Flooring contractors who lay warehouse and factory slabs still level fresh concrete by hand. That takes a large crew, and flatness depends on their skill. They need a ride-on laser screed: a self-propelled machine, worked by one driver, that strikes off concrete, levels it to a laser or survey reference and vibrates it.

It must leave no ruts in the pour, serve strips on any side of where it stands, and move on dozens of times a day. The contractor's own mechanic services it on site with ordinary tools, among splashed concrete, grit and wash water, at 0 to 40 °C. His crews own height receivers that clamp on 38 mm round poles; these must fit at both ends of the working width. A stop button must halt every motion even if one contact has failed.

The maker builds site machinery in steel and expects to sell 60 a year. That pays for no dies or moulds, and two fitters assemble each machine. Build cost should stay under €80,000.

| Need | Target or limit |
|---|---|
| Strip from one standing place | at least 5.5 m long, 2.7 m wide |
| Slab, from the ground the machine stands on | 100 to 250 mm thick, up to 5% fall across the strip |
| Concrete's drag; concrete clinging to the tool | 3 kN; 50 kg |
| Flatness | 3 mm under a 3 m straightedge |
| Empty run to the far end | 5.5 m in 15 s |
| Resistance to tipping, with clinging concrete | at least 1.1 times the tipping moment |
| Ground taken up while working | 2.4 x 3.2 m |
| Length when travelling | 6.5 m |
| Mass | 5.5 t |
| Travel speed | at least 5.5 km/h |

---

**Reaching over wet concrete**

1. **Stand beside the pour and reach in.** A gantry on rails would be stiffer, but its rails must be set and levelled for every strip, dozens of times a day. A machine that drives through the concrete leaves ruts. So a four-wheel chassis stands on stabilizers, and a slewing boom runs a levelling head out and pulls it back.

2. **Two boom stages.** A single stage with 5.5 m of travel and 1.1 m left in its guides is 6.6 m long, over the travelling limit before the head is added. Stages of 4.60 and 4.98 m in a 4.39 m housing give 6.10 m of travel. At full reach they keep 1.10 and 1.20 m between the middles of their pads. The second stage is 290 x 150 x 4 mm in S355. With an estimated 465 kg of head, columns and cross beam plus 50 kg of concrete, it carries 515 x 9.81 x 3.58 m = 18 kN m, and about 4 more from its own weight and the nose's. Over a section modulus of 190,000 mm³ that is 116 MPa.

3. **One ram, and ropes for the second stage.** A second ram would need its own moving oil supply and costs more. Wire ropes move the second stage as far again as the 80/50 ram moves the first. Pulling in, the ram gives 3,063 mm² x 17 MPa = 52 kN, rated 46 after losses. The drag asks 2 x 3 = 6 kN; pad friction brings the estimated need to 29 kN greased and 44 dry. The 8 mm retract rope sees at most 26 kN against its 60 kN strength; its bending life over the sheave is still to be worked out.

4. **Nylon pads on steel tracks.** Folded stages are not straight enough for rollers without machining. Shimmed pads with 1.2 mm of play accept that. The rod's end floats in the boom collar, 3 mm each way across and 0.4 mm lengthwise, so the stage can shift on its pads without bending the rod.

**Not tipping on a small patch of ground**

5. **Counterweight instead of spread legs.** At full reach the head's columns are 8.04 m from the slew axis, while the legs stand 0.95 m out on the narrow side. The clinging 50 kg, 0.33 m further out on the sole, tips with 50 x 9.81 x 7.42 m = 3.6 kN m. Fold-out legs would help but break the 2.4 m limit. Instead, a flame-cut block of 0.54 x 0.96 x 0.15 m (about 610 kg) sits opposite the engine, and about 230 kg closes the boom's tail.

6. **Stabilizers.** Each 63 mm ram is rated at 32 kN. Even with the machine's whole 43 kN on one side, two legs take about 22 each. They have 120 mm of downward stroke beyond lifting the tyres, for levelling.

7. **Slewing without end.** A toothed ball ring carries the upper frame, and a six-way rotary union passes oil and signals. Drag caught at the tip of the plow's side extension asks 3 kN x 2.0 m = 6.0 kN m. Pulling with the head turned 25° on the boom asks more: 3 kN x sin 25° x 8.04 m = 10.2 kN m. The 125 cc motor gives 338 N m x 6 x 125/17 x 0.8 = 12 kN m. Ignoring the counterweight, the boom side weighs on the ring with about 61 kN m (estimated masses). Twelve M16 screws on 570 mm then see 4 x 61 / (12 x 0.57) = 36 kN each, under half their usual preload.

8. **Four driven, steered wheels.** Four 315 cc wheel motors at 310°/s on 660 mm tyres give 6.4 km/h. Both axles steer, so the machine can crab to the next strip. One axle rocks 5° each way to keep all tyres down; a cylinder locks it when the boom lies across, so that the tyres can catch the machine if a leg sinks.

**Holding both ends of the head to grade**

9. **Lift columns that are also guides.** A cylinder beside a separate slide means two precise parts in the splash. Each column is instead a through-rod cylinder with a 50 mm rod. It lifts 1,154 mm² x 17 MPa = 19.6 kN, rated 18. With the head right down and all the drag on one column, the rod bends with 3 kN x 0.72 m = 2.2 kN m, or 176 MPa, which C45 carries: it yields at 305.

10. **One rigid column, one hinged.** On a 5% fall the columns' lower pins, 2,480 mm apart, draw together by 3.1 mm. Two rigid columns would bend; the right one swings on a trunnion. Two 40 mm cylinders hold the head's pitch with 3.3 kN m each pushing and 2.3 pulling, against 3 kN x 0.27 m = 0.8 kN m from the drag.

11. **Plow, auger, vibrator, in that order.** The plow's edge runs 17.5 mm above the sole's trailing edge and the auger 6.35 mm above it. The auger carries surplus to the end. Four eccentrics at 3,000 rpm shake the sole with 4.7 kN; it hangs on rubber mounts. The blades are 450 HB wear steel on slotted holes.

**Power, hoses and stopping**

12. **Pump sized by the empty run.** The ram at 230 mm/s takes 5,027 mm² x 230 mm/s = 69 l/min. A 26 kW diesel with a 70 l/min pump covers it: 70 l/min at 170 bar is 20 kW.

13. **Hoses.** Six lines run inside the boom and turn round a sheave of 100 mm radius; the oil hoses allow 90. Twelve hoses drop from the nose and bow out 200 mm, as slack for the head's 75° swivel.

14. **Stop circuit.** Two relays in series feed all valve coils. Each has its own contact in both stop buttons, so one welded contact still leaves a working cut.

**Making 60 a year without dies**

- Frames, stages and head: laser-cut, folded or sawn steel, welded. S355 carries load; S235 and DC01 serve for tanks, plow and covers.
- The slewing ring's two seats are milled 2 mm deep after welding, because welding distorts the plates. Most pivot holes are reamed after welding too.
- The boom collar is spot-faced to 19 mm at the rod; the plate's rolling tolerance would otherwise use up the 0.4 mm play.
- Pins, bushes, glands and rods are turned; column rods are ground and chromed, barrels honed.
- Bought: engine, pump, valves, motors, slewing ring, union, the other cylinders, wheels, sensors.

**Assembly and service**

1. Weld the chassis; fit axle valves, steps, legs and axles.
2. Bolt ring and union under the upper frame, lower it on, mesh the pinion.
3. Fit the boom ram; slide in the first stage and fit its mouth pads, then the second stage and its pads; fit the ropes.
4. Add weights, power unit, tanks, controls and covers.
5. Hang swivel, cross beam and columns; pin on the finished head.

With the boom in, holes in the walls reach the tail pads' screws. A tail hatch of 300 x 220 mm reaches ropes and hoses. The auger is let down in slots as it wears.

**Check against the brief**

- Strip: met, 6.10 x 3.05 m for 5.5 x 2.7.
- Any side: missed as it stands. Endless slew reaches every side, but the hood passes only 20 mm above the leg caps' bolts, an estimated 11 under load. That would crush a hand on a leg, so before release the slewing ring must sit 130 mm higher, which leaves an estimated 141 under load where an arm needs 120, and the swivel must hang as much lower under the nose. The driver then climbs higher. A pedestal for the ring, deeper nose plates, the hose runs at both and another step have still to be worked out.
- Slab thickness: met for 100 to 250 mm; the sole sets from 0 to 380 mm above the ground, and spare leg stroke makes up the boom's droop.
- Fall: met; 5% needs 124 mm between columns that can differ by 380.
- Drag and clinging concrete: met in boom (116 MPa, S355) and column rods (176 MPa). The M24 joint between rod and piston takes much of the rod's bending when the head is low, about 1.9 kN m with it right down. Its 46/30 mm face then stays shut only with 1.9 kN m / 8.2 mm = 232 kN of preload, some 660 MPa in the thread, more than twice what C45 bears. A larger thread in stronger steel must be worked out before release, and the joint is to be tested. The swivel's worm must hold 6.0 kN m if the extension's tip catches; its supplier must confirm that, and the slewing ring's moment rating.
- Flatness: to be tested, as are service on site and work at 0 to 40 °C.
- Empty run: met by calculation, 5.5 / 0.46 = 12 s of the 15.
- Tipping: estimated 1.26; to be tested.
- Ground: met, 2.13 x 2.81 m over the feet, of 2.4 x 3.2. These are small: half the machine's weight on one gives 0.5 MPa, so soft ground needs boards. Four, 0.45 m square, are to come with the machine: 22 kN / 0.20 m² = 0.11 MPa, on 2.35 x 3.03 m of ground.
- Travelling length: met, about 5.7 of 6.5 m.
- Mass: 4.4 t estimated; to be weighed.
- Speed: met, 6.4 km/h for 5.5.
- 38 mm poles: met at both columns, each topped by a 38 mm tube.
- Stop with a failed contact: to be tested.
- One driver, dozens of moves a day, two fitters: not shown; to be timed on the first machine.
- Cost: not costed; the parts and hours must be priced against €80,000. The single boom ram, die-free steelwork and catalogue hydraulics serve it.
- Other weak spots: dry pads leave the boom ram only 2 kN in hand, so greasing matters; the pull must be measured and, if it is higher, the rod-side relief set above its 170 bar. Travelling with the boom along the chassis puts an estimated 2,130 kg on the most loaded tyre, which is rated for 2,200 at 10 km/h. Slewing the tail over it makes that 2,430, so slewing belongs on the stabilizers. The controller therefore keeps the slew and boom valves shut until pressure switches have shown load on all four legs, and the legs down until a switch in the boom ram and the rotary union's angle sensor show the boom in and along the chassis, its tail over the axle that does not rock; over the other, the machine could lurch sideways. This lock is to be tested. 2,130 kg is too near 2,200 for an estimate: the wheel loads must be weighed, and stronger tyres fitted if they are over. Two tyres so loaded would leave the other axle 4,400 - 4,260 = 140 kg, so steering and tipping on ramps must be worked out before release.
- Not yet in the model: its slewing ring still sits 130 mm too low and its swivel still hangs too high under the nose, and the boards and the stronger rod joint are missing.

design.py (build123d, millimetres) builds the pieces and their assembly, and ends with product, the parts list, where each made piece names the folder of its shop programs. Its other words: bodies: what moves as one, the first standing still; joins: how the copies of a body hold; joints: a tree, each at 0 in the pose drawn; stops: copies that meet at the end of a range; loops: pins that close a linkage; couples: gears, screws, belts and cables; cables: drawn only; order: each copy with the way it comes from, and how far; show: about six seconds of the product at work; carries: the load of its use; yearly: how many are made in a year; spec: the ratings, loads, sizes and flows of such a product; drives: what moves each axis; tools: tool points with their payload. Part 1 of 6:

FILE: design.py
"""Ride-on laser screed: a four-wheel chassis on stabilizers, a slewing upper frame, a two-stage boom and a self-levelling head."""
import math

from build123d import *


# ---- Pose
YAW = 11  # the chassis against the boom
BOOM_TRAVEL, BOOM_OUT = 6100, 5340
SLAB = 150  # the sole rides on fresh concrete this thick
PLAY = 0.5  # of sliding and pivoting faces that are cut or welded
EDGE_BREAK = 0.3  # all cut edges of metal sheet are dressed by hand before folding; drawn only on the hood, the boom and the vibrator
CLEAR = {3: 3.4, 4: 4.5, 5: 5.5, 6: 6.6, 8: 9, 10: 11, 12: 13.5, 16: 17.5}  # ISO 273 clearance holes
COARSE = {3: 0.5, 4: 0.7, 5: 0.8, 6: 1, 8: 1.25, 10: 1.5, 12: 1.75, 16: 2, 24: 3, 30: 3.5}
NUTS, WASHERS = {6: (10, 5.2), 12: (18, 10.8), 16: (24, 14.8), 30: (46, 24)}, {10: (10.5, 20, 2), 12: (13, 24, 2.5), 14: (15, 28, 2.5)}
PIN, BIG_PIN, CLINCH_HOLE, RIVET_HOLE, SPACER, SPACER_HOLE = 20, 30, 6.4, 11, (22, 4), 22.25
RINGS = {PIN: (19, 25, 1.15), BIG_PIN: (28.6, 34.6, 1.15)}  # spiral retaining rings for DIN 471 grooves: groove, outside, thickness
BUSHES, PLUG = {20: (23, 20), 25: (28, 15)}, (16, 1.5)  # ISO 3547 wrapped bushes: outside, length; the thread of plugs and oil fittings

# ---- Chassis (x along it)
FRAME_TOP, FRAME_Y, SIDE_T, DECK_T = 790, 420, 20, 8
CENTRE_X, SEAT_T = 480, 25
LEG_X, LEG_Y = 1290, 950
END_BEAM = (100, 200, 6)
FRAME_X = LEG_X - END_BEAM[0] / 2
SLEEVE, INNER_LEG, LEG_WALL, LEG_PLAY = 130, 110, 6, 1
SLEEVE_Z, SLEEVE_TOP, COLLAR_Z, COLLAR, COLLAR_WALL, GUIDE_H = 400, 857, 350, 150, 12.5, 25
FOOT_D, FOOT_T, INNER_LEG_TOP, BUTTON_Z = 230, 10, 620, 595
LEG_PIN_LOW, LEG_PIN_HIGH, LEG_TRAVEL = 45, 825, (-120, 180)
SIDE_HOSE, SIDE_HOLE, LEG_CAP_BOLTS = (1170, 725), 50, [(-22, 15), (22, 15)]
AXLE_VALVE_X, AXLE_VALVE_BOLTS = 1030, [(0, -110), (0, 110)]
STEP_X, STEP_Y, STEP_Z, STEP_TUBE, STEP_FLANGE, STEP_BOLTS = (-370, -90), 880, 695, 40, 8, (-38, 38)
STIRRUP, STIRRUP_BAR, STIRRUP_R = [(-375, 0), (-375, -70), (-255, -270), (-255, -340), (-85, -340), (-85, 0)], (8, 40), 20

# ---- Axles (origin in the middle of the beam, x toward the chassis' end)
AXLE_X, AXLE_Z, AXLE_W, AXLE_H, AXLE_WALL = 770, 345, 100, 150, 8
KINGPIN_Y, SLEEVE_D, BUSH_D, SLEEVE_L, FORK, EAR_T, WEB_T, SIDE_Y = 610, 64, 40, 160, 85, 20, 15, 75
STOP_Y, STOP_Z, STOP_W, STOP_T, ROCK = 250, 100, 60, 40, 5
LOCK_Y, LOCK_Z, LOCK_STROKE, LOCK_EYE, LOCK_LUG = 345, (120, 385), 35, 40, 15  # the cylinder that locks the rocking axle
STEER_X, STEER_STROKE, STEER_EYE, ARM_Y, LINK_T = -180, 70, 290, -70, 10  # at lock the inner wheel turns 27.5 degrees, the outer 21
STEER_Z, STEER_TOP, STEER_T, TIE_SPAN = -FORK - EAR_T / 2, 45, 20, KINGPIN_Y + ARM_Y - STEER_EYE
STEER_BOLTS = [(STEER_X + u, v) for u in (-20, 20) for v in (-130, 130)]
WEB_Y, WHEEL_FACE, TYRE_Y, TYRE_D, TYRE_W, LUGS = 195, 275, 240, 660, 300, 18
MOTOR_BOLTS = [(u, v) for u in (-62, 62) for v in (-62, 62)]
STUD_CIRCLE = 139.7

# ---- Slew
MODULE, RING_TEETH, PINION_TEETH, PINION_ANGLE = 6, 125, 17, 190
PILOT, RING_D, RACE_D = 2, 728, (516, 639.6)  # the ring and its race each sit that deep in a milled seat
RING_Z, RING_H, TABLE_Z, TABLE_T = FRAME_TOP + SEAT_T - PILOT, 50, 880, 20
OUTER_BOLTS, INNER_BOLTS, RING_BOLTS, RACE_SINK = 690, 570, 12, 31
DRIVE_BOLTS, UNION_BOLTS, KEEPER_BOLTS, STATOR_BOLTS = 170, 180, 220, 116  # bolt circles
SLEW_COVER = (-580, -320, 170, 285)  # outer face, front, rear, height
COVER_SCREWS, SLEW_CAP, SLEW_CAP_AT = [(-190, 120), (-60, 120), (-10, 120)], (200, 220, 35), (-440, -20)

# ---- Boom (z from its axis)
BOOM_Z, MOUTH_Y, TAIL_Y, MOUTH_T = 1200, -1200, 3190, 20
DECK_Z = TABLE_Z + TABLE_T
STAGE_1, STAGE_2, STAGE_R, LIP = (215, 120), (145, 75), 8, 10  # half width and half height; the floors stand out as a lip
STAGE_WALL, SECOND_WALL = 5, 4
GAP_X, GAP_Z = 65, 40  # filled by the wear pads
HOUSE_WALL, HOUSE_FLOOR, HOUSE_R, HOUSE_LOW = 8, 6, 18, DECK_Z - BOOM_Z
HOUSE_X, HOUSE_HIGH = STAGE_1[0] + GAP_X + HOUSE_WALL, STAGE_1[1] + GAP_Z + HOUSE_WALL
ROOF_Z = BOOM_Z + HOUSE_HIGH
STAGE_1_IN, STAGE_2_IN = -1490, -2060  # their front ends with the boom in, where the plow still swings clear of the stabilizers
STAGE_1_Y, STAGE_1_L, COLLAR_T = STAGE_1_IN - BOOM_OUT / 2, 4600, 20
STAGE_2_Y, STAGE_2_L = STAGE_2_IN - BOOM_OUT, 4980  # at full reach the stages keep 1100 and 1200 between their pads
PAD_L, PAD_END, PAD_DROP, PAD_CHAMFER, PAD_SEAT, PAD_SCREWS = 140, 80, 25, 14, 25, (-40, 40)
PAD_PLAY, SHIM, TRACK_T, TRACK_Y, STAGE_TRACK = 1.2, 1, 10, -200, (70, 1150)  # the play takes up what the folded stages stray
PAD_INSERT, PAD_RELIEF, PAD_WAY = (22, 30), (13, 15), 25
HOUSE_NIPPLE, STAGE_NIPPLE = (240, 1090), (138, 1400)  # they grease the top pads as these pass
SIGHT_PLUGS = [(y, z) for y in (1050, 1800, 2550) for z in (-30, 30)]
GUARD_AT, PAD_GUARD, PAD_GUARD_BOLTS = (240, -178), (150, 96, 6), [(60, -30), (60, 30)]
RAM_Z, RAM_D, RAM_BORE, RAM_BOLTS, SADDLE_Y = -215, 95, 80, [(u, v) for u in (-65, 65) for v in (-38, 38)], 1850
BRACE, SHEAVE_CHEEK_L = [(68, 0), (STAGE_1[0] + 1, 140), (STAGE_1[0] + 1, 220)], 300
FLOAT_T, FLOAT_HOLE, FLOAT_PLAY = 8, 42, 0.4  # the rod's end floats in the collar
FLOAT_FACE, FLOAT_LAND = 72, 19  # there the rolled plate is spot-faced to a set thickness
TAIL_SHEAVE, TAIL_SHEAVE_AT, TAIL_GAP, TAIL_PLAY = 200, (STAGE_1_L - 55, 42), 193, 3  # the end play lets the nylon swell between its cheeks
HOSE_LANES = {-81: 16, -56: 16, -31: 20, 31: 20, 56: 20, 81: 20}  # harness, water, two pressure and two return hoses
ROOF_LINES, LINE_Z, TUBE_CLAMPS, LANE_CLAMP_Y, LANE_SCREWS = {-165: 16, -190: 16, -235: 22, -260: 22}, 34, [(-212, -260), (-212, -760)], -700, [(-107, 0), (0, 0), (107, 0)]
ROPE_D, TWIN_D, TWIN_X, ROPE_HEIGHT, LUG_T, STUD_L, YOKE_Y = 8, 6, 15, 20, 20, 105, STAGE_2_L - 170  # one rope retracts, two extend
ANCHOR_Y, ANCHOR_T, ANCHOR_BOLTS, ANCHOR_ENDS = -520, 16, [(0, -70), (0, 140)], (-90, 160)
ROPE_Z = (HOUSE_HIGH + ANCHOR_T + ROPE_HEIGHT, STAGE_2[1] + ROPE_HEIGHT)  # the two runs of the ropes that extend
NOSE_SHEAVE, NOSE_SHEAVE_AT, NOSE_SHEAVE_W = ROPE_Z[0] - ROPE_Z[1], (63, sum(ROPE_Z) / 2), 46
RETURN_Z = (TAIL_SHEAVE_AT[1] + TAIL_SHEAVE / 2, TAIL_SHEAVE_AT[1] - TAIL_SHEAVE / 2)  # and of the rope that retracts
LONG_WAY, LONG_WAYS, SHORT_WAY, SHORT_WAYS = (230, 90, 12), [(40, -230), (790, -230)], (130, 56, 15), [(-150, -213), (890, -240)]  # for hoses: length, width, radius
ROOF_WAY, ROOF_WAY_AT = (290, 192, 20), (-55, -932)
WIPER_SCREWS = [(226, -90), (226, 90)]
LAMP_Y, LAMP_Z, LAMP_SCREWS = -1010, -50, [(40, -20), (40, 20)]
TAIL, TAIL_FLANGE, TAIL_BOLTS = (720, 540, 90), 20, [(u, v) for u in (-305, 305) for v in (-240, 110)]
HATCH, HATCH_Z, HATCH_SCREWS = (300, 220, 40), -55, [(u, v) for u in (-175, 175) for v in (-140, 30)]  # to the ropes and hoses

# ---- Upper works
BAY_Y, BAY_W, BAY_L, BAY_T, GUSSET_T = 1630, 630, 1136, 8, 10
HOOD_T, HOOD_GAP, HOOD_LOW, HOOD_SCREWS = 2, 10, -10, [(-90, 60), (-90, 300), (-540, 50)]
HOOD = [(-BAY_L / 2, HOOD_LOW), (-BAY_L / 2, 720), (-360, 855), (490, 855), (BAY_L / 2, 800), (BAY_L / 2, HOOD_LOW)]
HOOD_WAY, HOOD_WAY_AT, CHEEK_WAYS = (195, 215, 25), (-305, 250), [(-420, 520), (340, 620)]
LOUVRE, HOOD_MIDDLE, CAP_SCREWS, CAP_LIP = (170, 11), -(BAY_W + HOOD_GAP) / 2 - HOOD_T, [(-270, 215), (270, 215)], 697
CASE_AT, CASE_SCREWS = (-470, 600), [(u, v) for u in (-20, 20) for v in (-45, 45)]
DOOR_Y, DOOR_Z, HINGE_Y, HINGE_Z, LATCH = (-370, 470), (100, 770), 490, (220, 650), (-325, 450)
HINGE_SCREWS, LATCH_SCREWS, STACK_AT = ((-36, 0), (32, 0)), [(0, -24), (0, 24)], (190, -230)
ENGINE_X, ENGINE_FEET = -315, [(u, v) for u in (-170, 170) for v in (-170, 230)]
CRANK_Z, PUMP_Y, PUMP_BOLTS, COOLER_Y, COOLER_BOLTS = 190, -250, (-73, 73), 490, (-245, 245)  # SAE B two-bolt flange
FAN_Z, FAN_D, COOLER, BAFFLE_Y = 320, 340, (450, 650), 505
MOUNT_D, MOUNT_L = 50, 30
WEIGHT, WEIGHT_BOLTS = (540, 960, 150), [(u, v) for u in (-200, 200) for v in (-400, 400)]
WATER_BOLTS = [(0, -330), (0, 330)]
TRAY_Y, TRAY_W, TRAY_L, TRAY_H, TRAY_T, TRAY_WAY_AT = 385, 654, 370, 222, 6, (-450, 150)
TANK, TANK_T, TANK_LID, TANK_X = (510, 380, 342), 3, 8, -628
TANK_BOLTS = [(u, v) for u in (-TANK[0] / 2 - 26, TANK[0] / 2 + 26) for v in (-130, 130)]
FILTER_AT, FILLER_AT, FUEL_AT, FILTER_BOLTS, FILLER_BOLTS = (-60, 0), (120, -70), (-205, 110), 126, 72
GAUGE_SCREWS, TANK_FLOOR = [(-60, 180), (-60, 307)], 18
PORT_AT, PORT_THREAD, PORT_L, BOSS_T, DRAIN_AT = (40, 75), (48, 2), 18, 12, (200, 0)
OIL_BOSSES, FUEL_BOSSES, CLEAN_AT, CLEAN_BOLTS = [(120, 200), (190, 200)], [(40, 60), (-60, 300)], (130, 85), 130
BATTERY_X, BATTERY_BOLTS, ISOLATOR_AT = -400, [(0, -105), (0, 105)], (-610, 150)
ISOLATOR_D, ISOLATOR_SCREWS, FUSE_AT, FUSE_SCREWS = 52, [(-27, -27), (27, 27)], (-575, -280), [(0, -46), (0, 46)]
FLOOR_Z, FLOOR_W, FLOOR_T, TOE_Y, TOE_Z, FLOOR_END = 940, 480, 6, -660, 1260, 640
SEAT_AT, SEAT_BOLTS = (520, 290), [(u, v) for u in (-90, 190) for v in (-208, 208)]
POST_X, POST_W, POST_L, POST_H, POST_SCREWS = 495, 270, 170, 330, (40, 130)
DASH = [(-50, 0), (-50, 140), (60, 250), (190, 141), (190, 0)]
ORBIT_BOLTS, KEY_X, DASH_LAP = 82, -90, 30
DESK_W, DESK_T, DESK_BASE = 230, 2, 4
DESK = [(-150, 0), (-150, 190), (-50, 290), (150, 290), (150, 0)]
DESK_SCREWS = [(u, v) for u in (-80, 80) for v in (-168, 168)]
RIGHT_DESK, LEFT_DESK, DESK_RIBS = (165, -630, ROOF_Z), (890, -10, 1284), (-150, 150)
STICK_AT, STICK_SCREWS, STOP_AT, DESK_GLAND = (30, 90), [(-32, -32), (32, 32)], (-65, 90), (-40, 40)
DESK_TIE, SIDE_TIE, DASH_TIES = (0, 170), (120, 262), [(-110, 120), (110, 120)]
RAIL, RAIL_D, RAIL_WALL, RAIL_R = [(-170, 0), (-170, 465), (170, 465), (170, 0)], 32, 3, 80
BOX_AT, BOX, BOX_T = (40, 50, 1610), (300, 240, 180), 2  # the middle of its back; width, height, depth
BOX_SCREWS, LID_SCREWS, DISPLAY_SCREWS = [(30, 110), (110, 110)], [(-70, 170), (70, 170)], [(-25, 120), (25, 120)]
BOARD, BOARD_AT, BOARD_HOLES = (160, 100, 1.6), (-50, 30), [(u, v) for u in (-74, 74) for v in (-44, 44)]
CONTROL_SCREWS, GLANDS, PANEL_HOLE = [(95, -75), (95, 75)], [(u, 50) for u in (-115, -75, -35)], 22.5
BACK_GLAND, GASKET, LOCK_EYE_AT = (0, 99), (15, 6, 4), (-75, -15)  # the gasket: width, thickness, thickness with the lid on
VALVE_AT, VALVE, VALVE_BOLTS = (70, 450), (300, 380, 110), [(u, v) for u in (-170, 170) for v in (-140, 140)]
VALVE_SCREWS, RAIL_T = [(-120, 90), (120, 90)], 12

# ---- Nose, cross beam and columns (y from the columns)
COLUMN_X, COLUMN_Y = 1240, STAGE_2_Y + 120
SWIVEL_Z, SWIVEL_H, SWIVEL_SEAT, SWIVEL, WORM_AT = 905, 100, 15, 75, (130, 63)
SWIVEL_BOLTS, OUTPUT_BOLTS = [(u, v) for u in (-70, 70) for v in (-70, 70)], [(u, v) for u in (-35, 35) for v in (-88, 88)]
MANIFOLD, MANIFOLD_Y, SHELF_T = (386, 170, 140), -105, 8
MANIFOLD_BOLTS, NOSE_SCREWS = [(u, v) for u in (-172, 172) for v in (10, 60)], [(-50, 120), (50, 120)]
CROSS_Z, CROSS, CROSS_X, CHEEK_T = 835, (120, 100, 4), 1140, 12
LUG_X, LUG_BOLTS, CLAMP_X, CLAMP_BOLTS = 82, (-15, -75), 700, (-36, 36)
TRUNNION_Z, TRUNNION, TRUNNION_SCREWS = 20, 25, (-24, 24)  # above the cross beam's middle
LOCK_BOLTS = [(u, v) for u in (-55, 55) for v in (-32, 35)]
BARREL_Z, BARREL_L, BARREL_D, BORE, ROD, ROD_PLAY = 760, 660, 75, 63, 50, 0.08
GLAND_THREAD, GLAND_PITCH, GLAND_IN, GLAND_OUT, PORTS = 66, 1.5, 45, 23, (150, 606)
LIFT, SKIRT, LAND, PISTON_L, STUD, STUD_PILOT = (-150, 230), 132, 40, 190, (24, 36), (30, 8)
BAND, METAL_GAP, PISTON_BANDS, PISTON_SEAL = (9.7, 1.5), 0.2, (-12.65, 12.65), (52, 4.2)  # grooves for guide strip and an ISO 7425 seal
GLAND_BANDS, STATIC_SEAL, ROD_SEAL, WIPER = (-37.5, -12), -28, (58, 1, 8), (58.6, 15, 20.3)  # grooves: diameter, from, to
PISTON_Z = BARREL_Z + GLAND_IN - LIFT[0]
PITCH_Z, ROD_EYE = 290, 32  # the pitch axis above the sole; the pin above the rod's end
ROD_L = PISTON_Z - SLAB - PITCH_Z + ROD_EYE
ROD_TOP, SOCKET, MAST_D, MAST_L, POLE_D = PISTON_Z + PISTON_L + ROD_L, (-54, 40), 31.75, 330, 38
POLE_Z, POLE_L, TARGET_POLE_Z, TARGET_POLE_L, SENSOR_SCREWS = 1863, 265, 1943, 407, [(-100, -10), (100, -10)]
POLE_PIN, MAST_PITCH, BAR_T = 25, 40, 16
POLE_CLAMP_Z = 2215

# ---- Head (origin under the pitch axis, level with the sole's trailing edge)
HEAD_W, PITCH = 3050, 7
HEAD_X, END_T = HEAD_W / 2 + MOUNT_L, 10
BEAM_Y, BEAM_Z, BEAM = -155, 170, (100, 100, 3)
BEAM_TOP, BEAM_BACK, BEAM_FRONT = BEAM_Z + 50, BEAM_Y - 50, BEAM_Y + 50
GUARD_Z, GUARD_X, GUARD_T = 205, 1440, 3
PLOW_X, PLOW_Y, PLOW_FRONT, PLOW_EDGE, PLOW_T, BLADE_T, CAP_T, WING_L = 1654, 120, 200, 17.5, 3, 4, 6, 335
PLOW = [(PLOW_FRONT, 160), (PLOW_FRONT, BEAM_TOP), (PLOW_Y, BEAM_TOP), (PLOW_Y, 65), (PLOW_FRONT - 2, 28)]
BLADE_BOLTS, BLADE_BOLT_Z, WING_BOLTS = range(-1500, 1501, 500), 185, [(160, 100), (160, 180)]
WING_PIN, WING_LUG, BEAM_RIBS = (160, 262), 8, (-990, 1400, 1470)
AUGER_TUBE, FLIGHT, FLIGHT_LEAD, FLIGHT_TURNS, AUGER_X, JOURNAL = 80, (40, 5), 204, 14, 1435, 40  # 30 and more of room all round lets the stones pass
AUGER_Z = 6.35 + AUGER_TUBE / 2 + FLIGHT[0]
BLOCK_X, BLOCK_H, BLOCK_BOLTS, CROSS_PIN_X = 1480, 49.2, (-68.5, 68.5), 1526  # UCP208
BLOCK_SLOT, BLOCK_SHELF_T = (21, 17), 15  # a UCP208's slots take M14
CARRIER_T, CARRIER_BOLTS, JACK_X, JACK_TOP, SAE_A, DRIVE_PIN = 12, [(-45, 225), (45, 225)], 1523, 282, (-53.2, 53.2), 10
CARRIER_W, CARRIER_TOP, ARCH = 190, 258, 56
SOLE, SOLE_T = [(-215, 138), (-325, 138), (-325, 0), (-125, 12.7), (-115, 108)], 4
SOLE_RIBS, SOLE_HOLES, STIFFENER_X = range(-1280, 1421, 450), (-1240, -540, -40, 450, 910), 1440
ISOLATORS, SOLE_MOUNT_D, WASH_X = [(-290, 90), (-155, 68)], 70, range(-950, 1200, 530)
SHAFT_Y, SHAFT_Z, SHAFT_D, SHAFT_X = SOLE[1][0] - 36.5, 72, 25, (-1270, 980)  # UCPA205
BEARING_X, BEARING_BOLTS, ECCENTRIC_X = range(-1180, 1000, 530), (-28, 28), range(-750, 900, 530)
ECCENTRIC, VIBRO_X, VIBRO_BOLTS = (52, 90, 8), -1310, (-40, 40)  # diameter, length, offset
COVER, COVER_T, COVER_X, MOTOR_COVER_X = [(-335, 153), (-418, 153), (-440, 131), (-440, 30)], 2, (-1030, 1075), (-1475, -1042)
STRAP_X, STRAP_W, STRAP_T, STRAP_BOLTS = (-1100, -760, -255, 255, 660, 955), 50, 3, (68, -365, -165)
TOWER_X, TOWER_T, TOWER_TOP, TILT_Y, TILT_TOP = 65, 10, 565, -155, 525
TOWER_CAP, TOWER_THROAT = (-40, 20), -105  # the front edge clears the cross beam with the head raised, rolled and pitched
YOKE_T, YOKE_H, YOKE_BLOCK = 15, 56, 20
SPRAY_Y, SPRAY_Z, SPRAY_D, NOZZLE_X, INLET_X, SPRAY_CLAMPS = 150, 250, 22, (-1020, 60, 1140), 270, (-785, 335)
LEVEL_SCREWS, TRACKER_AT = [(-95, -20), (95, -20)], (1825, 315)


# ---- Features. Each adds to, or cuts from, the part that is being built; a and b are its limits along the axis.
X, Y, Z = Vector(1, 0, 0), Vector(0, 1, 0), Vector(0, 0, 1)
WAYS, PLANES = {"x": X, "y": Y, "z": Z}, {"x": Plane.YZ, "y": Plane.XZ, "z": Plane.XY}
CUT, KEEP = Mode.SUBTRACT, Mode.INTERSECT


def circle(d, count, first=0):
    """Points on a bolt circle."""
    return [(d / 2 * math.cos(a), d / 2 * math.sin(a)) for a in (math.radians(first + 360 * k / count) for k in range(count))]


def shifted(points, u, v):
    return [(p[0] + u, p[1] + v, *p[2:]) for p in points]


def both_sides(half):
    """An outline from its right half."""
    return [*half, *[(-p[0], *p[1:]) for p in reversed(half)]]


def rounding(before, corner, after, r):
    """Start, middle and end of the arc that rounds a corner."""
    u, v = (before - corner).normalized(), (after - corner).normalized()
    half = math.radians(u.get_angle(v)) / 2
    return corner + u * r / math.tan(half), corner + (u + v).normalized() * (r / math.sin(half) - r), corner + v * r / math.tan(half)


def outline(plane, corners):
    """A sketch through corners (u, v), or (u, v, radius)."""
    p = [Vector(*c[:2]) for c in corners]
    arcs = [rounding(p[k - 1], p[k], p[(k + 1) % len(p)], c[2]) if len(c) > 2 else (p[k],) for k, c in enumerate(corners)]
    edges = []
    for last, arc in zip(arcs[-1:] + arcs, arcs):
        if (arc[0] - last[-1]).length > 1e-6:
            edges.append(Edge.make_line(last[-1], arc[0]))
        if len(arc) == 3:
            edges.append(Edge.make_three_point_arc(*arc))
    with BuildSketch(plane) as sketch:
        add(Face(Wire(edges)))
    return sketch.sketch


def plane_at(axis, a):
    return Plane(WAYS[axis] * a, PLANES[axis].x_dir, PLANES[axis].z_dir)


def slab(axis, a, b, corners, mode=Mode.ADD):
    extrude(outline(plane_at(axis, a), corners), b - a, WAYS[axis], mode=mode)


def plate(axis, a, b, u, v, r=0, mode=Mode.ADD):
    """A rectangle from u[0] to u[1] and v[0] to v[1], with corner radius r."""
    slab(axis, a, b, [(s, t, r) if r else (s, t) for s, t in ((u[0], v[0]), (u[1], v[0]), (u[1], v[1]), (u[0], v[1]))], mode)


def wide(w, middle=0):
    return middle - w / 2, middle + w / 2


def boss(axis, a, b, d, centres=((0, 0),), mode=Mode.ADD):
    with BuildSketch(plane_at(axis, a)) as sketch:
        with Locations(*centres):
            Circle(d / 2)
    extrude(sketch.sketch, b - a, WAYS[axis], mode=mode)


def holes(axis, a, b, d, centres=((0, 0),)):
    boss(axis, a, b, d, centres, CUT)


def slots(axis, a, b, length, width, centres, rotation=0):
    with BuildSketch(plane_at(axis, a)) as sketch:
        with Locations(*centres):
            SlotOverall(length, width, rotation=rotation)
    extrude(sketch.sketch, b - a, WAYS[axis], mode=CUT)


def openings(axis, a, b, size, centres):
    for u, v in centres:
        plate(axis, a, b, wide(size[0], u), wide(size[1], v), size[2], CUT)


def hexagon(axis, a, b, flats, centre=(0, 0), mode=Mode.ADD):
    slab(axis, a, b, shifted(circle(flats / math.cos(math.pi / 6), 6), *centre), mode)


def box_tube(axis, a, b, w, h, wall):
    """Cold-formed hollow section, outer corner radius twice the wall."""
    plate(axis, a, b, wide(w), wide(h), 2 * wall)
    plate(axis, a, b, wide(w - 2 * wall), wide(h - 2 * wall), wall, CUT)


def folded(axis, a, b, t, r, line):
    """Sheet of thickness t to the left of a line, folded with inner radius r."""
    p = [Vector(*c) for c in line]
    runs = [(q - o).normalized() for o, q in zip(p, p[1:])]
    near, far = [], []
    for k, point in enumerate(p):
        u, v = runs[max(k - 1, 0)], runs[min(k, len(runs) - 1)]
        other = point + Z.cross(u + v) * t / (1 + u.dot(v))
        radii = [(), ()] if k in (0, len(runs)) else [(r + t,), (r,)] if u.cross(v).Z > 0 else [(r,), (r + t,)]
        near.append((point.X, point.Y, *radii[0]))
        far.append((other.X, other.Y, *radii[1]))
    slab(axis, a, b, near + far[::-1])


def pan(w, l, h, t):
    """A tray that stands on z = 0, folded up on four sides, with open corners."""
    folded("y", *wide(l - 4 * t), t, t, [(-w / 2, h), (-w / 2, 0), (w / 2, 0), (w / 2, h)])
    folded("x", *wide(w - 4 * t), t, t, [(-l / 2, h), (-l / 2, 0), (l / 2, 0), (l / 2, h)])


def break_edges(part, t, size):
    """Chamfers the cut edges on both faces of a sheet of thickness t, screw holes apart. Size 0 leaves the sheet as cut."""
    if size:
        normals = {}
        for face in part.faces():
            for edge in face.edges():
                if (2 * edge.radius > CLEAR[16] if edge.is_closed else abs(edge.length - t) > 0.001):
                    normals.setdefault(edge, []).append(face.normal_at(edge @ 0.5))
        chamfer([edge for edge, (a, b) in normals.items() if abs(a.dot(b)) < 0.01], size)


def turned(profile, axis="z", mode=Mode.ADD):
    """Revolves a profile of (radius, place along the axis)."""
    plane = {"z": Plane.XZ, "y": Plane.XY, "x": Plane.YX}[axis]
    revolve(outline(plane, profile), Axis((0, 0, 0), WAYS[axis]), mode=mode)


def bush(outer, bore, a, b, edge=1):
    """A turned ring with all four edges broken."""
    o, i = outer / 2, bore / 2
    turned([(i + edge, a), (o - edge, a), (o, a + edge), (o, b - edge), (o - edge, b), (i + edge, b), (i, b - edge), (i, a + edge)])


def groove(inner, outer, a, b):
    turned([(inner, a), (outer, a), (outer, b), (inner, b)], mode=CUT)


def cove(pitch, rim, d, z):
    """A round-bottomed groove in a sheave, for a rope or hose of diameter d."""
    r, bottom = d / 2 + 0.3, (pitch - d) / 2
    with BuildSketch(Plane.XZ) as sketch:
        with Locations((rim / 2 + r, z)):
            SlotOverall(rim + 2 * r - 2 * bottom, 2 * r)
    revolve(sketch.sketch, Axis.Z, mode=CUT)


def gear(teeth, a, b, backlash=0.3):
    """Involute teeth of 20 degrees, the first on +x."""
    pitch = MODULE * teeth / 2
    base, root, tip = pitch * math.cos(math.radians(20)), pitch - 1.25 * MODULE, pitch + MODULE
    involute = lambda r: math.tan(t := math.acos(min(base / r, 1))) - t
    half = lambda r: (math.pi * MODULE / 2 - backlash) / (2 * pitch) + involute(pitch) - involute(r)
    flank = [root, *([base] if base > root else []), pitch, *([pitch + MODULE / 2] if base > root else []), tip]
    tooth = [(r, -half(r)) for r in flank] + [(r, half(r)) for r in reversed(flank)]
    slab("z", a, b, [(r * math.cos(t + 2 * math.pi * k / teeth), r * math.sin(t + 2 * math.pi * k / teeth)) for k in range(teeth) for r, t in tooth])


TAPPED = {}  # the tapped holes of bought units: axis, from, to, size, centres


def tap(piece):
    for row in TAPPED[piece]:
        holes(*row)


# ================================================================ Standard parts and pins
def make_bolt(d, length):
    """ISO 4017 hexagon bolt."""
    flats, head = {6: (10, 4), 8: (13, 5.3), 10: (16, 6.4), 12: (18, 7.5), 14: (21, 8.8), 16: (24, 10)}[d]
    with BuildPart() as p:
        hexagon("z", 0, head, flats)
        boss("z", -length, 0, d)
    return p.part


def make_cap_screw(d, length):
    """ISO 4762 socket cap screw."""
    head, key = {5: (8.5, 4), 6: (10, 5), 8: (13, 6), 10: (16, 8), 12: (18, 10), 16: (24, 14)}[d]
    with BuildPart() as p:
        boss("z", 0, d, head)
        boss("z", -length, 0, d)
        hexagon("z", 0.45 * d, d, key, mode=CUT)
    return p.part


def make_screw(d, length):
    """ISO 7380 button head screw."""
    head, high, key = {3: (5.7, 1.65, 2), 5: (9.5, 2.75, 3), 6: (10.5, 3.3, 4), 8: (14, 4.4, 5)}[d]
    with BuildPart() as p:
        turned([(0, -length), (d / 2, -length), (d / 2, 0), (head / 2, 0), (head / 2, 0.3 * high), (0.3 * head, high), (0, high)])
        hexagon("z", 0.4 * high, high, key, mode=CUT)
    return p.part


def make_set_screw(d, length):
    """ISO 4026 set screw."""
    with BuildPart() as p:
        turned([(0, -length), (d / 2 - 0.6, -length), (d / 2, 0.6 - length), (d / 2, 0), (0, 0)])
        hexagon("z", -0.4 * length, 0, d / 2, mode=CUT)
    return p.part


def make_nut(d):
    """ISO 4032 nut."""
    flats, high = NUTS[d]
    with BuildPart() as p:
        hexagon("z", 0, high, flats)
        holes("z", 0, high, d)
    return p.part


def make_lock_nut(d):
    """ISO 7040 nut with a nylon insert."""
    (flats, high), over = NUTS[d], {6: 7, 12: 14.4, 30: 30}[d]
    with BuildPart() as p:
        hexagon("z", 0, high, flats)
        boss("z", high, over, 0.92 * flats)
        holes("z", 0, over, d)
    return p.part


def make_washer(d):
    """ISO 7089 washer."""
    bore, outside, t = WASHERS[d]
    with BuildPart() as p:
        boss("z", 0, t, outside)
        holes("z", 0, t, bore)
    return p.part


def make_rivet_nut():
    with BuildPart() as p:  # M8, flush
        boss("z", -17, 0, RIVET_HOLE)
        holes("z", -17, 0, 8)
    return p.part


WELD_NUTS = {6: (11, 5), 8: (14, 6.5), 10: (17, 8)}  # DIN 929: across flats, height


def make_weld_nut(d):
    flats, high = WELD_NUTS[d]
    with BuildPart() as p:
        hexagon("z", 0, high, flats)
        holes("z", 0, high, d)
    return p.part


def make_clinch_nut():
    with BuildPart() as p:  # M5
        boss("z", 0, 2, 8.7)
        boss("z", -0.9, 0, CLINCH_HOLE)
        holes("z", -0.9, 2, 5)
    return p.part


def make_retaining_ring(shaft):
    groove, outside, t = RINGS[shaft]
    with BuildPart() as p:
        boss("z", 0, t, outside)
        holes("z", 0, t, groove)
    return p.part


def make_o_ring(bore, cord):
    with BuildPart() as p:
        Torus((bore + cord) / 2, cord / 2)
    return p.part


def make_wrapped_bush(d):
    outside, length = BUSHES[d]
    with BuildPart() as p:  # bronze lined with PTFE, 0.04 tight
        bush(outside + 0.04, d + 0.02, *wide(length), 0.3)
    return p.part


def make_grease_nipple():
    with BuildPart() as p:  # DIN 71412 A, M6
        turned([(0.75, -5), (3, -5), (3, 3), (2.2, 4.5), (3.25, 7.5), (2.2, 10), (0.75, 10)])
        hexagon("z", 0, 3, 7)
    return p.part


TAPPED["Tie mount"] = [("z", 0, 8, 5)]


def make_tie_mount():
    with BuildPart() as p:
        plate("z", 0, 12, wide(16), wide(16), 2)
        plate("x", *wide(16), wide(6), (8.5, 10.5), mode=CUT)
        tap("Tie mount")
    return p.part


def headed_pin(d, grip):
    """A head on z = 0, the shank 0.1 under its reamed hole, a groove for the retaining ring, and a lead-in."""
    groove, _, t = RINGS[d]
    r, top = d / 2 - 0.05, -grip - PLAY
    with BuildPart() as p:
        turned([(0, top - t - 5), (r - 1, top - t - 5), (r, top - t - 4), (r, 0), (d / 2 + 5, 0), (d / 2 + 5, 4), (d / 2 + 4, 5), (0, 5)])
        turned([(groove / 2, top - t - 0.15), (d, top - t - 0.15), (d, top), (groove / 2, top)], mode=CUT)
    return p.part


PINS = {"Pivot pin": (BIG_PIN, 2 * (FORK + EAR_T)), "Link pin": (PIN, EAR_T + 2 * (LINK_T + PLAY)), "Long pin": (PIN, SLEEVE), "Foot pin": (PIN, INNER_LEG),
        "Lock pin": (BIG_PIN, LOCK_EYE + 2 * LOCK_LUG), "Sheave pin": (BIG_PIN, NOSE_SHEAVE_W + 16), "Tail pin": (BIG_PIN, TAIL_GAP + 24),
        "Roll pin": (PIN, ROD + 2 * (PLAY + YOKE_BLOCK)), "Tower pin": (PIN, 2 * (TOWER_X + TOWER_T))}


def make_pivot_pin():
    return headed_pin(*PINS["Pivot pin"])


def make_link_pin():
    return headed_pin(*PINS["Link pin"])


def make_long_pin():
    return headed_pin(*PINS["Long pin"])


def make_foot_pin():
    return headed_pin(*PINS["Foot pin"])


def make_lock_pin():
    return headed_pin(*PINS["Lock pin"])


def make_sheave_pin():
    d, grip = PINS["Sheave pin"]
    with BuildPart() as p:  # drilled for grease
        add(headed_pin(d, grip))
        holes("z", -5, 5, 6)
        holes("z", -grip / 2 - 4, 5, 5)
        holes("y", -d, d, 3, [(0, -grip / 2)])
    return p.part


def make_tail_pin():
    return headed_pin(*PINS["Tail pin"])


def make_roll_pin():
    return headed_pin(*PINS["Roll pin"])


def make_tower_pin():
    return headed_pin(*PINS["Tower pin"])


def make_nut_plate():
    with BuildPart() as p:
        plate("z", 0, 10, wide(32), wide(40), 5)
        holes("z", 0, 10, 10)
    return p.part


def spacer(length):
    """Lets a bolt clamp across a hollow section."""
    with BuildPart() as p:
        boss("z", *wide(length), SPACER[0])
        holes("z", *wide(length), SPACER[0] - 2 * SPACER[1])
    return p.part


def make_axle_spacer():
    return spacer(AXLE_H)


def make_beam_spacer():
    return spacer(CROSS[0])


def edge_trim(length, width, r, sheet):
    """Rubber round the edge of an opening in a sheet that lies under z = 0."""
    ring = lambda a, b, more, mode=Mode.ADD: plate("z", a, b, wide(length + 2 * more), wide(width + 2 * more), r + more, mode)
    with BuildPart() as p:
        ring(-sheet, 0, 0)
        ring(0, 2, 2)
        ring(-sheet - 2, -sheet, 2)
        ring(-sheet - 2, 2, -3, CUT)
    return p.part


def grommet(hole, sheet):
    r = hole / 2
    with BuildPart() as p:
        turned([(r - 3, 2), (r + 2, 2), (r + 2, 0), (r, 0), (r, -sheet), (r + 2, -sheet), (r, -sheet - 3), (r - 3, -sheet - 3)])
    return p.part


def make_side_grommet():
    return grommet(SIDE_HOLE, SIDE_T)


def make_leg_grommet():
    return grommet(SIDE_HOLE, LEG_WALL)


def make_long_trim():
    return edge_trim(*LONG_WAY, HOUSE_WALL)


def make_tray_trim():
    return edge_trim(*LONG_WAY, TRAY_T)


def make_short_trim():
    return edge_trim(*SHORT_WAY, HOUSE_WALL)


def make_roof_trim():
    return edge_trim(*ROOF_WAY, HOUSE_WALL)


def make_hood_trim():
    return edge_trim(*HOOD_WAY, HOOD_T)


def make_cheek_trim():
    return edge_trim(*SHORT_WAY, HOOD_T)


# ================================================================ Chassis
def make_chassis_side():
    with BuildPart() as p:
        slab("y", *wide(SIDE_T), both_sides([(CENTRE_X, -190, 100), (620, -120, 200), (1080, -120, 200), (FRAME_X, -180), (FRAME_X, 0)]))
        holes("y", *wide(SIDE_T), SIDE_HOLE, both_sides(shifted([SIDE_HOSE], 0, -FRAME_TOP)))
        holes("y", *wide(SIDE_T), 10, [(x, STEP_Z - FRAME_TOP + v) for x in STEP_X for v in STEP_BOLTS])
    return p.part


def make_bulkhead():
    with BuildPart() as p:
        plate("x", *wide(SIDE_T), wide(2 * (FRAME_Y - SIDE_T)), (-180, 0))
        plate("x", *wide(SIDE_T), wide(300), (-150, -50), 40, CUT)
    return p.part


def make_deck_plate():
    with BuildPart() as p:
        plate("z", 0, DECK_T, (0, FRAME_X - CENTRE_X), wide(2 * FRAME_Y))
        holes("z", 0, DECK_T, CLEAR[8], shifted(AXLE_VALVE_BOLTS, AXLE_VALVE_X - CENTRE_X, 0))
    return p.part


RING_SEAT, RACE_SEAT = (620, RING_D + 0.4), (RACE_D[0] - 16, RACE_D[1] + 0.4)


def make_ring_seat():
    with BuildPart() as p:
        plate("z", 0, SEAT_T, wide(2 * CENTRE_X), wide(2 * FRAME_Y))
        groove(RING_SEAT[0] / 2, RING_SEAT[1] / 2, SEAT_T - PILOT, SEAT_T)  # milled flat once the frame is welded
        holes("z", 0, SEAT_T, 150)
        holes("z", 0, SEAT_T, CLEAR[16], circle(OUTER_BOLTS, RING_BOLTS, 15))
        holes("z", 0, SEAT_T, 40, circle(INNER_BOLTS, 2, 90))  # a key reaches the race's screws as they are slewed past
        holes("z", 0, SEAT_T, CLEAR[10], circle(KEEPER_BOLTS, 2, 90))
    return p.part


def make_end_beam():
    with BuildPart() as p:
        box_tube("y", *wide(2 * LEG_Y - SLEEVE), *END_BEAM)
        holes("z", -END_BEAM[1], 0, 9)  # vent
    return p.part


def make_axle_hanger():
    top = FRAME_TOP - AXLE_Z
    with BuildPart() as p:
        slab("x", *wide(EAR_T), both_sides([(50, -50, 45), (62, 70, 20), (345, 70, 10), (FRAME_Y - SIDE_T, top - 110), (FRAME_Y - SIDE_T, top)]))
        plate("x", *wide(EAR_T), wide(520), (150, top - 30), 60, CUT)
        holes("x", *wide(EAR_T), BIG_PIN, [(0, 0), (LOCK_Y, LOCK_Z[1])])
    return p.part


def make_axle_stop():
    with BuildPart() as p:
        plate("z", 0, STOP_T, wide(2 * FORK), wide(STOP_W))
        holes("z", 0, STOP_T, 12)
    return p.part


def make_axle_packer():
    with BuildPart() as p:  # locks the second axle
        bush(50, 14, 0, STOP_Z - AXLE_H / 2)
    return p.part


def make_step_arm():
    with BuildPart() as p:
        box_tube("y", 0, STEP_Y - FRAME_Y - STEP_FLANGE, STEP_TUBE, STEP_TUBE, 3)
        holes("z", -STEP_TUBE, 0, 7, [(0, 100)])  # vent
    return p.part


def make_step_flange():
    with BuildPart() as p:
        plate("y", -STEP_FLANGE, 0, wide(56), wide(110), 6)
        holes("y", -STEP_FLANGE, 0, CLEAR[10], [(0, v) for v in STEP_BOLTS])
    return p.part


def make_step_tread():
    with BuildPart() as p:
        box_tube("x", *wide(STEP_X[1] - STEP_X[0] + STEP_TUBE + 20), STEP_TUBE, STEP_TUBE, 3)
    return p.part


def make_stirrup():
    with BuildPart() as p:
        with BuildLine(Plane.XZ) as path:
            FilletPolyline(*STIRRUP, radius=STIRRUP_R)
        with BuildSketch(Plane.XY):
            with Locations(STIRRUP[0]):
                Rectangle(*STIRRUP_BAR)
        sweep(path=path.line)
    return p.part


# ---- Stabilizers: +y faces the middle of the chassis
def make_leg_sleeve():
    with BuildPart() as p:
        box_tube("z", 0, SLEEVE_TOP - SLEEVE_Z, SLEEVE, SLEEVE, LEG_WALL)
        holes("x", *wide(SLEEVE), PIN, [(0, LEG_PIN_HIGH - SLEEVE_Z)])
        holes("y", 0, SLEEVE, SIDE_HOLE, [(0, LEG_PIN_HIGH - SLEEVE_Z)])
    return p.part


def make_leg_collar():
    with BuildPart() as p:  # butts on the sleeve's end
        box_tube("z", 0, SLEEVE_Z - COLLAR_Z, COLLAR, COLLAR, COLLAR_WALL)
        holes("y", *wide(COLLAR), 6, [(0, GUIDE_H / 2)])
    return p.part


def make_leg_cap():
    with BuildPart() as p:
        plate("z", 0, DECK_T, wide(SLEEVE - 4), wide(SLEEVE - 4), 10)
        holes("z", 0, DECK_T, CLEAR[8], LEG_CAP_BOLTS)
    return p.part


def make_leg_gusset():
    with BuildPart() as p:  # also the tie-down eye
        slab("x", *wide(12), [(0, 0), (0, -180), (70, -170, 50), (140, -40, 20), (140, 0)])
        holes("x", *wide(12), 56, [(55, -85)])
    return p.part


def make_leg_guide():
    outside, inside = COLLAR - 2 * COLLAR_WALL - LEG_PLAY, INNER_LEG + 2 * LEG_PLAY
    with BuildPart() as p:
        plate("z", *wide(GUIDE_H), wide(outside), wide(outside), 15)
        plate("z", *wide(GUIDE_H), wide(inside), wide(inside), 10, CUT)
        holes("y", *wide(outside), CLEAR[6])  # the tips of two screws keep it in the collar
    return p.part


def make_inner_leg():
    with BuildPart() as p:
        box_tube("z", 0, INNER_LEG_TOP - FOOT_T, INNER_LEG, INNER_LEG, LEG_WALL)
        holes("x", *wide(INNER_LEG), PIN, [(0, LEG_PIN_LOW - FOOT_T)])
        for axis in "xy":
            holes(axis, *wide(INNER_LEG), 18, [(0, BUTTON_Z - FOOT_T)])
    return p.part


def make_foot():
    with BuildPart() as p:
        boss("z", 0, FOOT_T, FOOT_D)
        holes("z", 0, FOOT_T, 14)  # drain
    return p.part


def make_wear_button():
    high = (SLEEVE - INNER_LEG) / 2 - LEG_WALL - LEG_PLAY
    with BuildPart() as p:  # 0.1 tight in the leg, and then shut in by the sleeve
        turned([(0, -LEG_WALL), (8.25, -LEG_WALL), (9.05, 0.8 - LEG_WALL), (9.05, 0), (20, 0), (20, high - 1), (19, high), (0, high)])
    return p.part


TAPPED["Leg cylinder"] = [("z", SLEEVE_TOP, SLEEVE_TOP - 16, 8, LEG_CAP_BOLTS)]


def make_leg_cylinder():
    with BuildPart() as p:  # bore 63, with its load-holding valve
        boss("z", 385, 803, 75)
        plate("z", 803, SLEEVE_TOP, wide(70), (-30, 50), 4)
        boss("x", *wide(SLEEVE - 2 * LEG_WALL - 4), 44, [(0, LEG_PIN_HIGH)])
        holes("x", *wide(SLEEVE), PIN, [(0, LEG_PIN_HIGH)])
        holes("z", 385, 410, 40)
        holes("z", 410, 460 + LEG_TRAVEL[1] - LEG_TRAVEL[0], 63)
        tap("Leg cylinder")
    return p.part


def make_leg_rod():
    with BuildPart() as p:
        boss("x", *wide(INNER_LEG - 2 * LEG_WALL - 4), 44, [(0, LEG_PIN_LOW)])
        boss("z", LEG_PIN_LOW, 410 - LEG_TRAVEL[0], 39.8)
        boss("z", 410 - LEG_TRAVEL[0], 460 - LEG_TRAVEL[0], 62.8)
        holes("x", *wide(INNER_LEG), PIN, [(0, LEG_PIN_LOW)])
    return p.part


TAPPED["Axle valve"] = [("z", 0, -22, 8, AXLE_VALVE_BOLTS)]


def make_axle_valve():
    with BuildPart() as p:  # drive, brake, steering, axle lock and two stabilizers
        plate("z", -100, 0, wide(140), wide(280), 5)
        boss("z", -170, -100, 38, [(u, v) for u in (-35, 35) for v in (-100, -35, 35, 100)])
        tap("Axle valve")
    return p.part


# ---- Axles
def make_axle_beam():
    with BuildPart() as p:
        box_tube("y", *wide(2 * KINGPIN_Y + 94), AXLE_W, AXLE_H, AXLE_WALL)
        holes("z", *wide(AXLE_H), SLEEVE_D, [(0, -KINGPIN_Y), (0, KINGPIN_Y)])
        holes("x", *wide(AXLE_W), SLEEVE_D)
        holes("z", *wide(AXLE_H), SPACER_HOLE, [(0, -STOP_Y), (0, STOP_Y)])
    return p.part


def make_lock_lug():
    with BuildPart() as p:
        slab("x", *wide(LOCK_LUG), both_sides([(50, AXLE_H / 2), (28, LOCK_Z[0] + 32, 25)]))
        holes("x", *wide(LOCK_LUG), BIG_PIN, [(0, LOCK_Z[0])])
    return p.part


LOCK_PISTON = 140  # under the cylinder's eye


def make_lock_cylinder():
    with BuildPart() as p:  # bore 80; its valve is open only while the boom lies along the chassis and the wheels turn
        boss("x", *wide(2 * (FORK - PLAY)), 56)
        boss("z", -LOCK_PISTON - LOCK_STROKE - 20, -22, 95)
        plate("y", -70, 0, wide(60), (-125, -65), 5)
        holes("x", *wide(2 * FORK), BIG_PIN)
        holes("z", -200, -LOCK_PISTON, 40)
        holes("z", -LOCK_PISTON - LOCK_STROKE + 10, -LOCK_PISTON + LOCK_STROKE + 50, 80)
    return p.part


def make_lock_rod():
    piston = LOCK_Z[1] - LOCK_Z[0] - LOCK_PISTON + 10
    with BuildPart() as p:  # origin in its eye
        plate("x", *wide(LOCK_EYE - 2 * PLAY), wide(56), (-28, 36), 27)
        boss("z", 20, 36, 36)
        boss("z", 36, piston, 39.8)
        boss("z", piston, piston + 40, 79.8)
        holes("x", *wide(LOCK_EYE), BIG_PIN)
    return p.part


def make_pivot_sleeve():
    with BuildPart() as p:
        bush(SLEEVE_D - 0.4, BUSH_D, *wide(SLEEVE_L))
    return p.part


def make_pivot_bush():
    r, flange = BUSH_D / 2 + 0.04, FORK - SLEEVE_L / 2 - PLAY
    with BuildPart() as p:  # 0.08 tight in the sleeve, which is packed with grease between its two bushes
        turned([(BIG_PIN / 2, -40), (r - 1, -40), (r, -39), (r, 0), (28, 0), (28, flange), (BIG_PIN / 2 + 1, flange), (BIG_PIN / 2, flange - 1)])
    return p.part


def make_steering_bracket():
    face = -AXLE_W / 2
    with BuildPart() as p:
        slab("z", 0, STEER_T, [(face, -175), (face, -80), (-138, -80, 15), (-138, 80, 15), (face, 80), (face, 175), (-222, 155, 15), (-222, -155, 15)])
        holes("z", 0, STEER_T, CLEAR[10], STEER_BOLTS)
    return p.part


TAPPED["Steering cylinder"] = [("z", STEER_TOP, STEER_TOP - 23, 10, shifted(STEER_BOLTS, -STEER_X, 0))]


def make_steering_cylinder():
    with BuildPart() as p:  # bore 63, through rod
        boss("y", *wide(300), 75)
        for s in (-1, 1):
            plate("y", *wide(40, s * 130), wide(82), (-41, STEER_TOP))
        holes("y", *wide(300), 32)
        holes("y", *wide(2 * STEER_STROKE + 50), 63)
        tap("Steering cylinder")
    return p.part


def make_steering_rod():
    with BuildPart() as p:  # its eyes are bushed
        boss("y", *wide(2 * STEER_EYE - 80), 31.8)
        boss("y", *wide(50), 62.8)
        for s in (-1, 1):
            slab("z", *wide(EAR_T), [(-15, s * (STEER_EYE - 42)), (15, s * (STEER_EYE - 42)), (22, s * (STEER_EYE + 22), 18), (-22, s * (STEER_EYE + 22), 18)])
        holes("z", *wide(EAR_T), PIN, [(0, -STEER_EYE), (0, STEER_EYE)])
    return p.part


def make_tie_rod():
    with BuildPart() as p:  # one above the eyes and one below
        plate("z", *wide(LINK_T), wide(50), wide(TIE_SPAN + 50), 25)
        holes("z", *wide(LINK_T), PIN, [(0, -TIE_SPAN / 2), (0, TIE_SPAN / 2)])
    return p.part


def make_tie_web():
    with BuildPart() as p:
        plate("x", *wide(LINK_T), wide(TIE_SPAN - 110), wide(EAR_T + 2 * PLAY))
    return p.part


# The knuckle's origin is the middle of its kingpin; +y points out to the wheel.
def make_knuckle_web():
    with BuildPart() as p:
        plate("y", 0, WEB_T, wide(2 * FORK + 12), wide(2 * (FORK + EAR_T) + 14), 16)
        holes("y", 0, WEB_T, 121)
        holes("y", 0, WEB_T, CLEAR[12], MOTOR_BOLTS)
    return p.part

def make_knuckle_ear():
    with BuildPart() as p:
        slab("z", *wide(EAR_T), both_sides([(42, -42, 40), (FORK, SIDE_Y - 10, 20), (FORK, WEB_Y)]))
        holes("z", *wide(EAR_T), BIG_PIN)
    return p.part


def make_knuckle_arm():
    with BuildPart() as p:
        slab("z", *wide(EAR_T), [(42, -42, 40), (FORK, SIDE_Y - 10, 20), (FORK, WEB_Y), (-FORK, WEB_Y), (-FORK, 45, 25), (STEER_X - 28, ARM_Y + 20, 22), (STEER_X - 28, ARM_Y - 34, 22)])
        holes("z", *wide(EAR_T), BIG_PIN)
        holes("z", *wide(EAR_T), BUSHES[PIN][0], [(STEER_X, ARM_Y)])
    return p.part


def make_knuckle_side():
    with BuildPart() as p:  # boxes the ears in; the hoses pass its notch
        plate("x", *wide(10), (SIDE_Y, WEB_Y), wide(2 * FORK))
        plate("x", *wide(10), (0, SIDE_Y + 40), wide(60), 20, CUT)
    return p.part


TAPPED["Wheel motor"] = [("y", 0, 20, 12, MOTOR_BOLTS)]


def make_wheel_motor():
    with BuildPart() as p:  # origin on its flange
        boss("y", -132, 0, 120)
        plate("y", 0, 20, wide(154), wide(154), 15)
        boss("y", 20, 46, 110)
        plate("y", -130, -90, (40, 59), wide(20))
        holes("y", -20, 46, 45)
        tap("Wheel motor")
    return p.part


def make_wheel_hub():
    back = WEB_Y + WEB_T - WHEEL_FACE
    with BuildPart() as p:  # origin on the face that takes the wheel
        turned([(0, back - 19.8), (22.4, back - 19.8), (22.4, back + 46.2), (45, back + 46.2), (45, -15), (86, -15), (86, 0), (44, 0), (44, 22, 6), (0, 22)], "y")
        boss("y", 0, 22, 12, circle(STUD_CIRCLE, 5, 90))
    return p.part


def make_rim():
    face = WHEEL_FACE - TYRE_Y
    with BuildPart() as p:  # 12 inch
        turned([(44.2, face), (105, face), (125, face + 14), (146, face + 14), (148, -128), (166, -136), (170, -132), (152, -124), (152, 124), (170, 132), (166, 136),
                (148, 128), (146, face + 20), (123, face + 20), (103, face + 6), (44.2, face + 6)], "y")
        holes("y", face, face + 6, CLEAR[12], circle(STUD_CIRCLE, 5, 90))
        boss("y", face + 20, face + 58, 9, circle(270, 1, 54))  # tyre valve
    return p.part


def make_tyre():
    r, w = TYRE_D / 2, TYRE_W / 2
    across = lambda half: [*half, *[(c[0], -c[1], *c[2:]) for c in reversed(half)]]
    with BuildPart() as lug:
        slab("z", 250, r, [(-46, -12), (-24, -18), (14, 70), (48, w), (18, w), (-10, 76)])
        slab("x", -50, 50, both_sides([(w - 25, 250), (w, r - 62), (w - 3, r - 18), (72, r - 3)]), KEEP)
    other = lug.part.mirror(Plane.XZ)
    with BuildPart() as p:
        turned(across([(152, 124), (170, 132), (192, 142), (222, 147), (255, 144), (280, 134), (294, 112), (301, 64), (304, 25)]), "y")
        turned(across([(152, 108), (215, 124), (245, 110)]), "y", CUT)
        add([Rot(0, 180 * k / LUGS + 3, 0) * (other if k % 2 else lug.part) for k in range(2 * LUGS)])
    return p.part


# ================================================================ Slew
PINION_AT = circle(MODULE * (RING_TEETH + PINION_TEETH), 1, PINION_ANGLE)[0]
TAPPED["Slew ring"] = [("z", 0, 40, 16, circle(OUTER_BOLTS, RING_BOLTS, 15))]


def make_slew_ring():
    with BuildPart() as p:
        gear(RING_TEETH, 5, RING_H)
        boss("z", 0, 5, RING_D)
        holes("z", 0, RING_H, 640)
        turned([(319, 22), (327, 30), (319, 38)], mode=CUT)  # raceway
        tap("Slew ring")
    return p.part


def make_slew_race():
    (inner, outer), top = (v / 2 for v in RACE_D), TABLE_Z + PILOT - RING_Z
    with BuildPart() as p:
        turned([(inner, 10), (outer, 10), (outer, 23.1), (326.7, 30), (outer, 36.9), (outer, top), (inner, top)])
        holes("z", 10, top, CLEAR[16], circle(INNER_BOLTS, RING_BOLTS, 15))
        holes("z", 10, RACE_SINK, 26, circle(INNER_BOLTS, RING_BOLTS, 15))
    return p.part


def make_turntable():
    x, front, rear, _ = SLEW_COVER
    with BuildPart() as p:
        slab("z", 0, TABLE_T, [(330, -400, 120), (330, 400, 120), (-280, 400, 80), (-280, rear - 10), (x + 10, rear - 10, 20), (x + 10, front + 10, 20), (-280, front + 10), (-280, -400, 80)])
        groove(RACE_SEAT[0] / 2, RACE_SEAT[1] / 2, 0, PILOT)  # milled flat once the frame is welded
        holes("z", 0, TABLE_T, 16, circle(INNER_BOLTS, RING_BOLTS, 15))
        holes("z", 0, TABLE_T, 110)
        holes("z", 0, TABLE_T, 10, circle(UNION_BOLTS, 4, 45))
        holes("z", 0, TABLE_T, 125.4, [PINION_AT])
        holes("z", 0, TABLE_T, 12, shifted(circle(DRIVE_BOLTS, 4, 45), *PINION_AT))
    return p.part


def make_slew_drive():
    with BuildPart() as p:  # planetary reducer, spring brake and orbital motor
        turned([(25, -28), (62.5, -28), (62.5, 0), (100, 0), (100, 16), (70, 16), (70, 130), (62, 135), (62, 175), (46, 175), (46, 262), (0, 262), (0, 40), (25, 40)])
        plate("z", 185, 240, wide(70), (0, 56))
        holes("z", 0, 16, CLEAR[12], circle(DRIVE_BOLTS, 4, 45))
    return p.part


def make_slew_pinion():
    with BuildPart() as p:
        gear(PINION_TEETH, RING_Z + 4 - DECK_Z, -28.2)
        boss("z", -28.2, 39.8, 49.8)
    return p.part


def make_union_spool():
    with BuildPart() as p:  # origin under the turntable
        turned([(0, -200), (34.9, -200), (34.9, -12), (104, -12), (104, 0), (54.8, 0), (54.8, 56), (0, 56)])
        holes("z", -12, 0, CLEAR[10], circle(UNION_BOLTS, 4, 45))
    return p.part


TAPPED["Union body"] = [("z", -MOUNT_L, 22 - MOUNT_L, 10, circle(STATOR_BOLTS, 2, 90))]


def make_union_body():
    top = TABLE_Z - FRAME_TOP - 12
    with BuildPart() as p:  # origin under the ring seat
        turned([(0, -150), (45, -150), (45, -MOUNT_L), (70, -MOUNT_L), (70, top - 0.2), (35, top - 0.2), (35, top - 188.2), (0, top - 188.2)])
        tap("Union body")
    return p.part


def make_union_keeper():
    with BuildPart() as p:  # hangs on two rubber mounts: it stops the union's body turning and lets it float
        plate("z", -10, 0, wide(130), wide(KEEPER_BOLTS + 50), 30)
        holes("z", -10, 0, 91)
        holes("z", -10, 0, CLEAR[10], circle(KEEPER_BOLTS, 2, 90))
        holes("z", -10, 0, 10.5, circle(STATOR_BOLTS, 2, 90))
    return p.part


def make_slew_cover():
    x, front, rear, high = SLEW_COVER
    with BuildPart() as p:
        folded("y", front + 2, rear - 2, 2, 3, [(-HOUSE_X - 1, high), (x, high), (x, -25), (x + 35, -62)])
        holes("x", x, x + 2, CLEAR[8], COVER_SCREWS)
    return p.part


def make_slew_cover_end():
    x, _, _, high = SLEW_COVER
    with BuildPart() as p:
        slab("y", -1, 1, [(-HOUSE_X - 1, high), (x, high, 5), (x, -25, 5), (x + 35, -62, 2), (x + 100, -62, 5), (x + 130, -15, 5), (-HOUSE_X - 1, -15)])
    return p.part


def make_slew_cap():
    with BuildPart() as p:  # origin on its top, upside down
        pan(*SLEW_CAP, 2)
    return p.part


def make_cover_post():
    x = SLEW_COVER[0] + 2
    with BuildPart() as p:
        folded("y", -220, 20, 6, 9, [(x, 150), (x, 0), (x + 50, 0)])
        holes("x", x, x + 6, CLEAR[8], COVER_SCREWS)
    return p.part


# ================================================================ Boom (z from its axis)
def pad_screws(y, half_height):
    return [(y + u, s * (half_height - PAD_DROP)) for u in PAD_SCREWS for s in (-1, 1)]


def hat(half_width, low, high, a, b, t, r):
    folded("y", a, b, t, r, [(half_width, low), (half_width, high), (-half_width, high), (-half_width, low)])
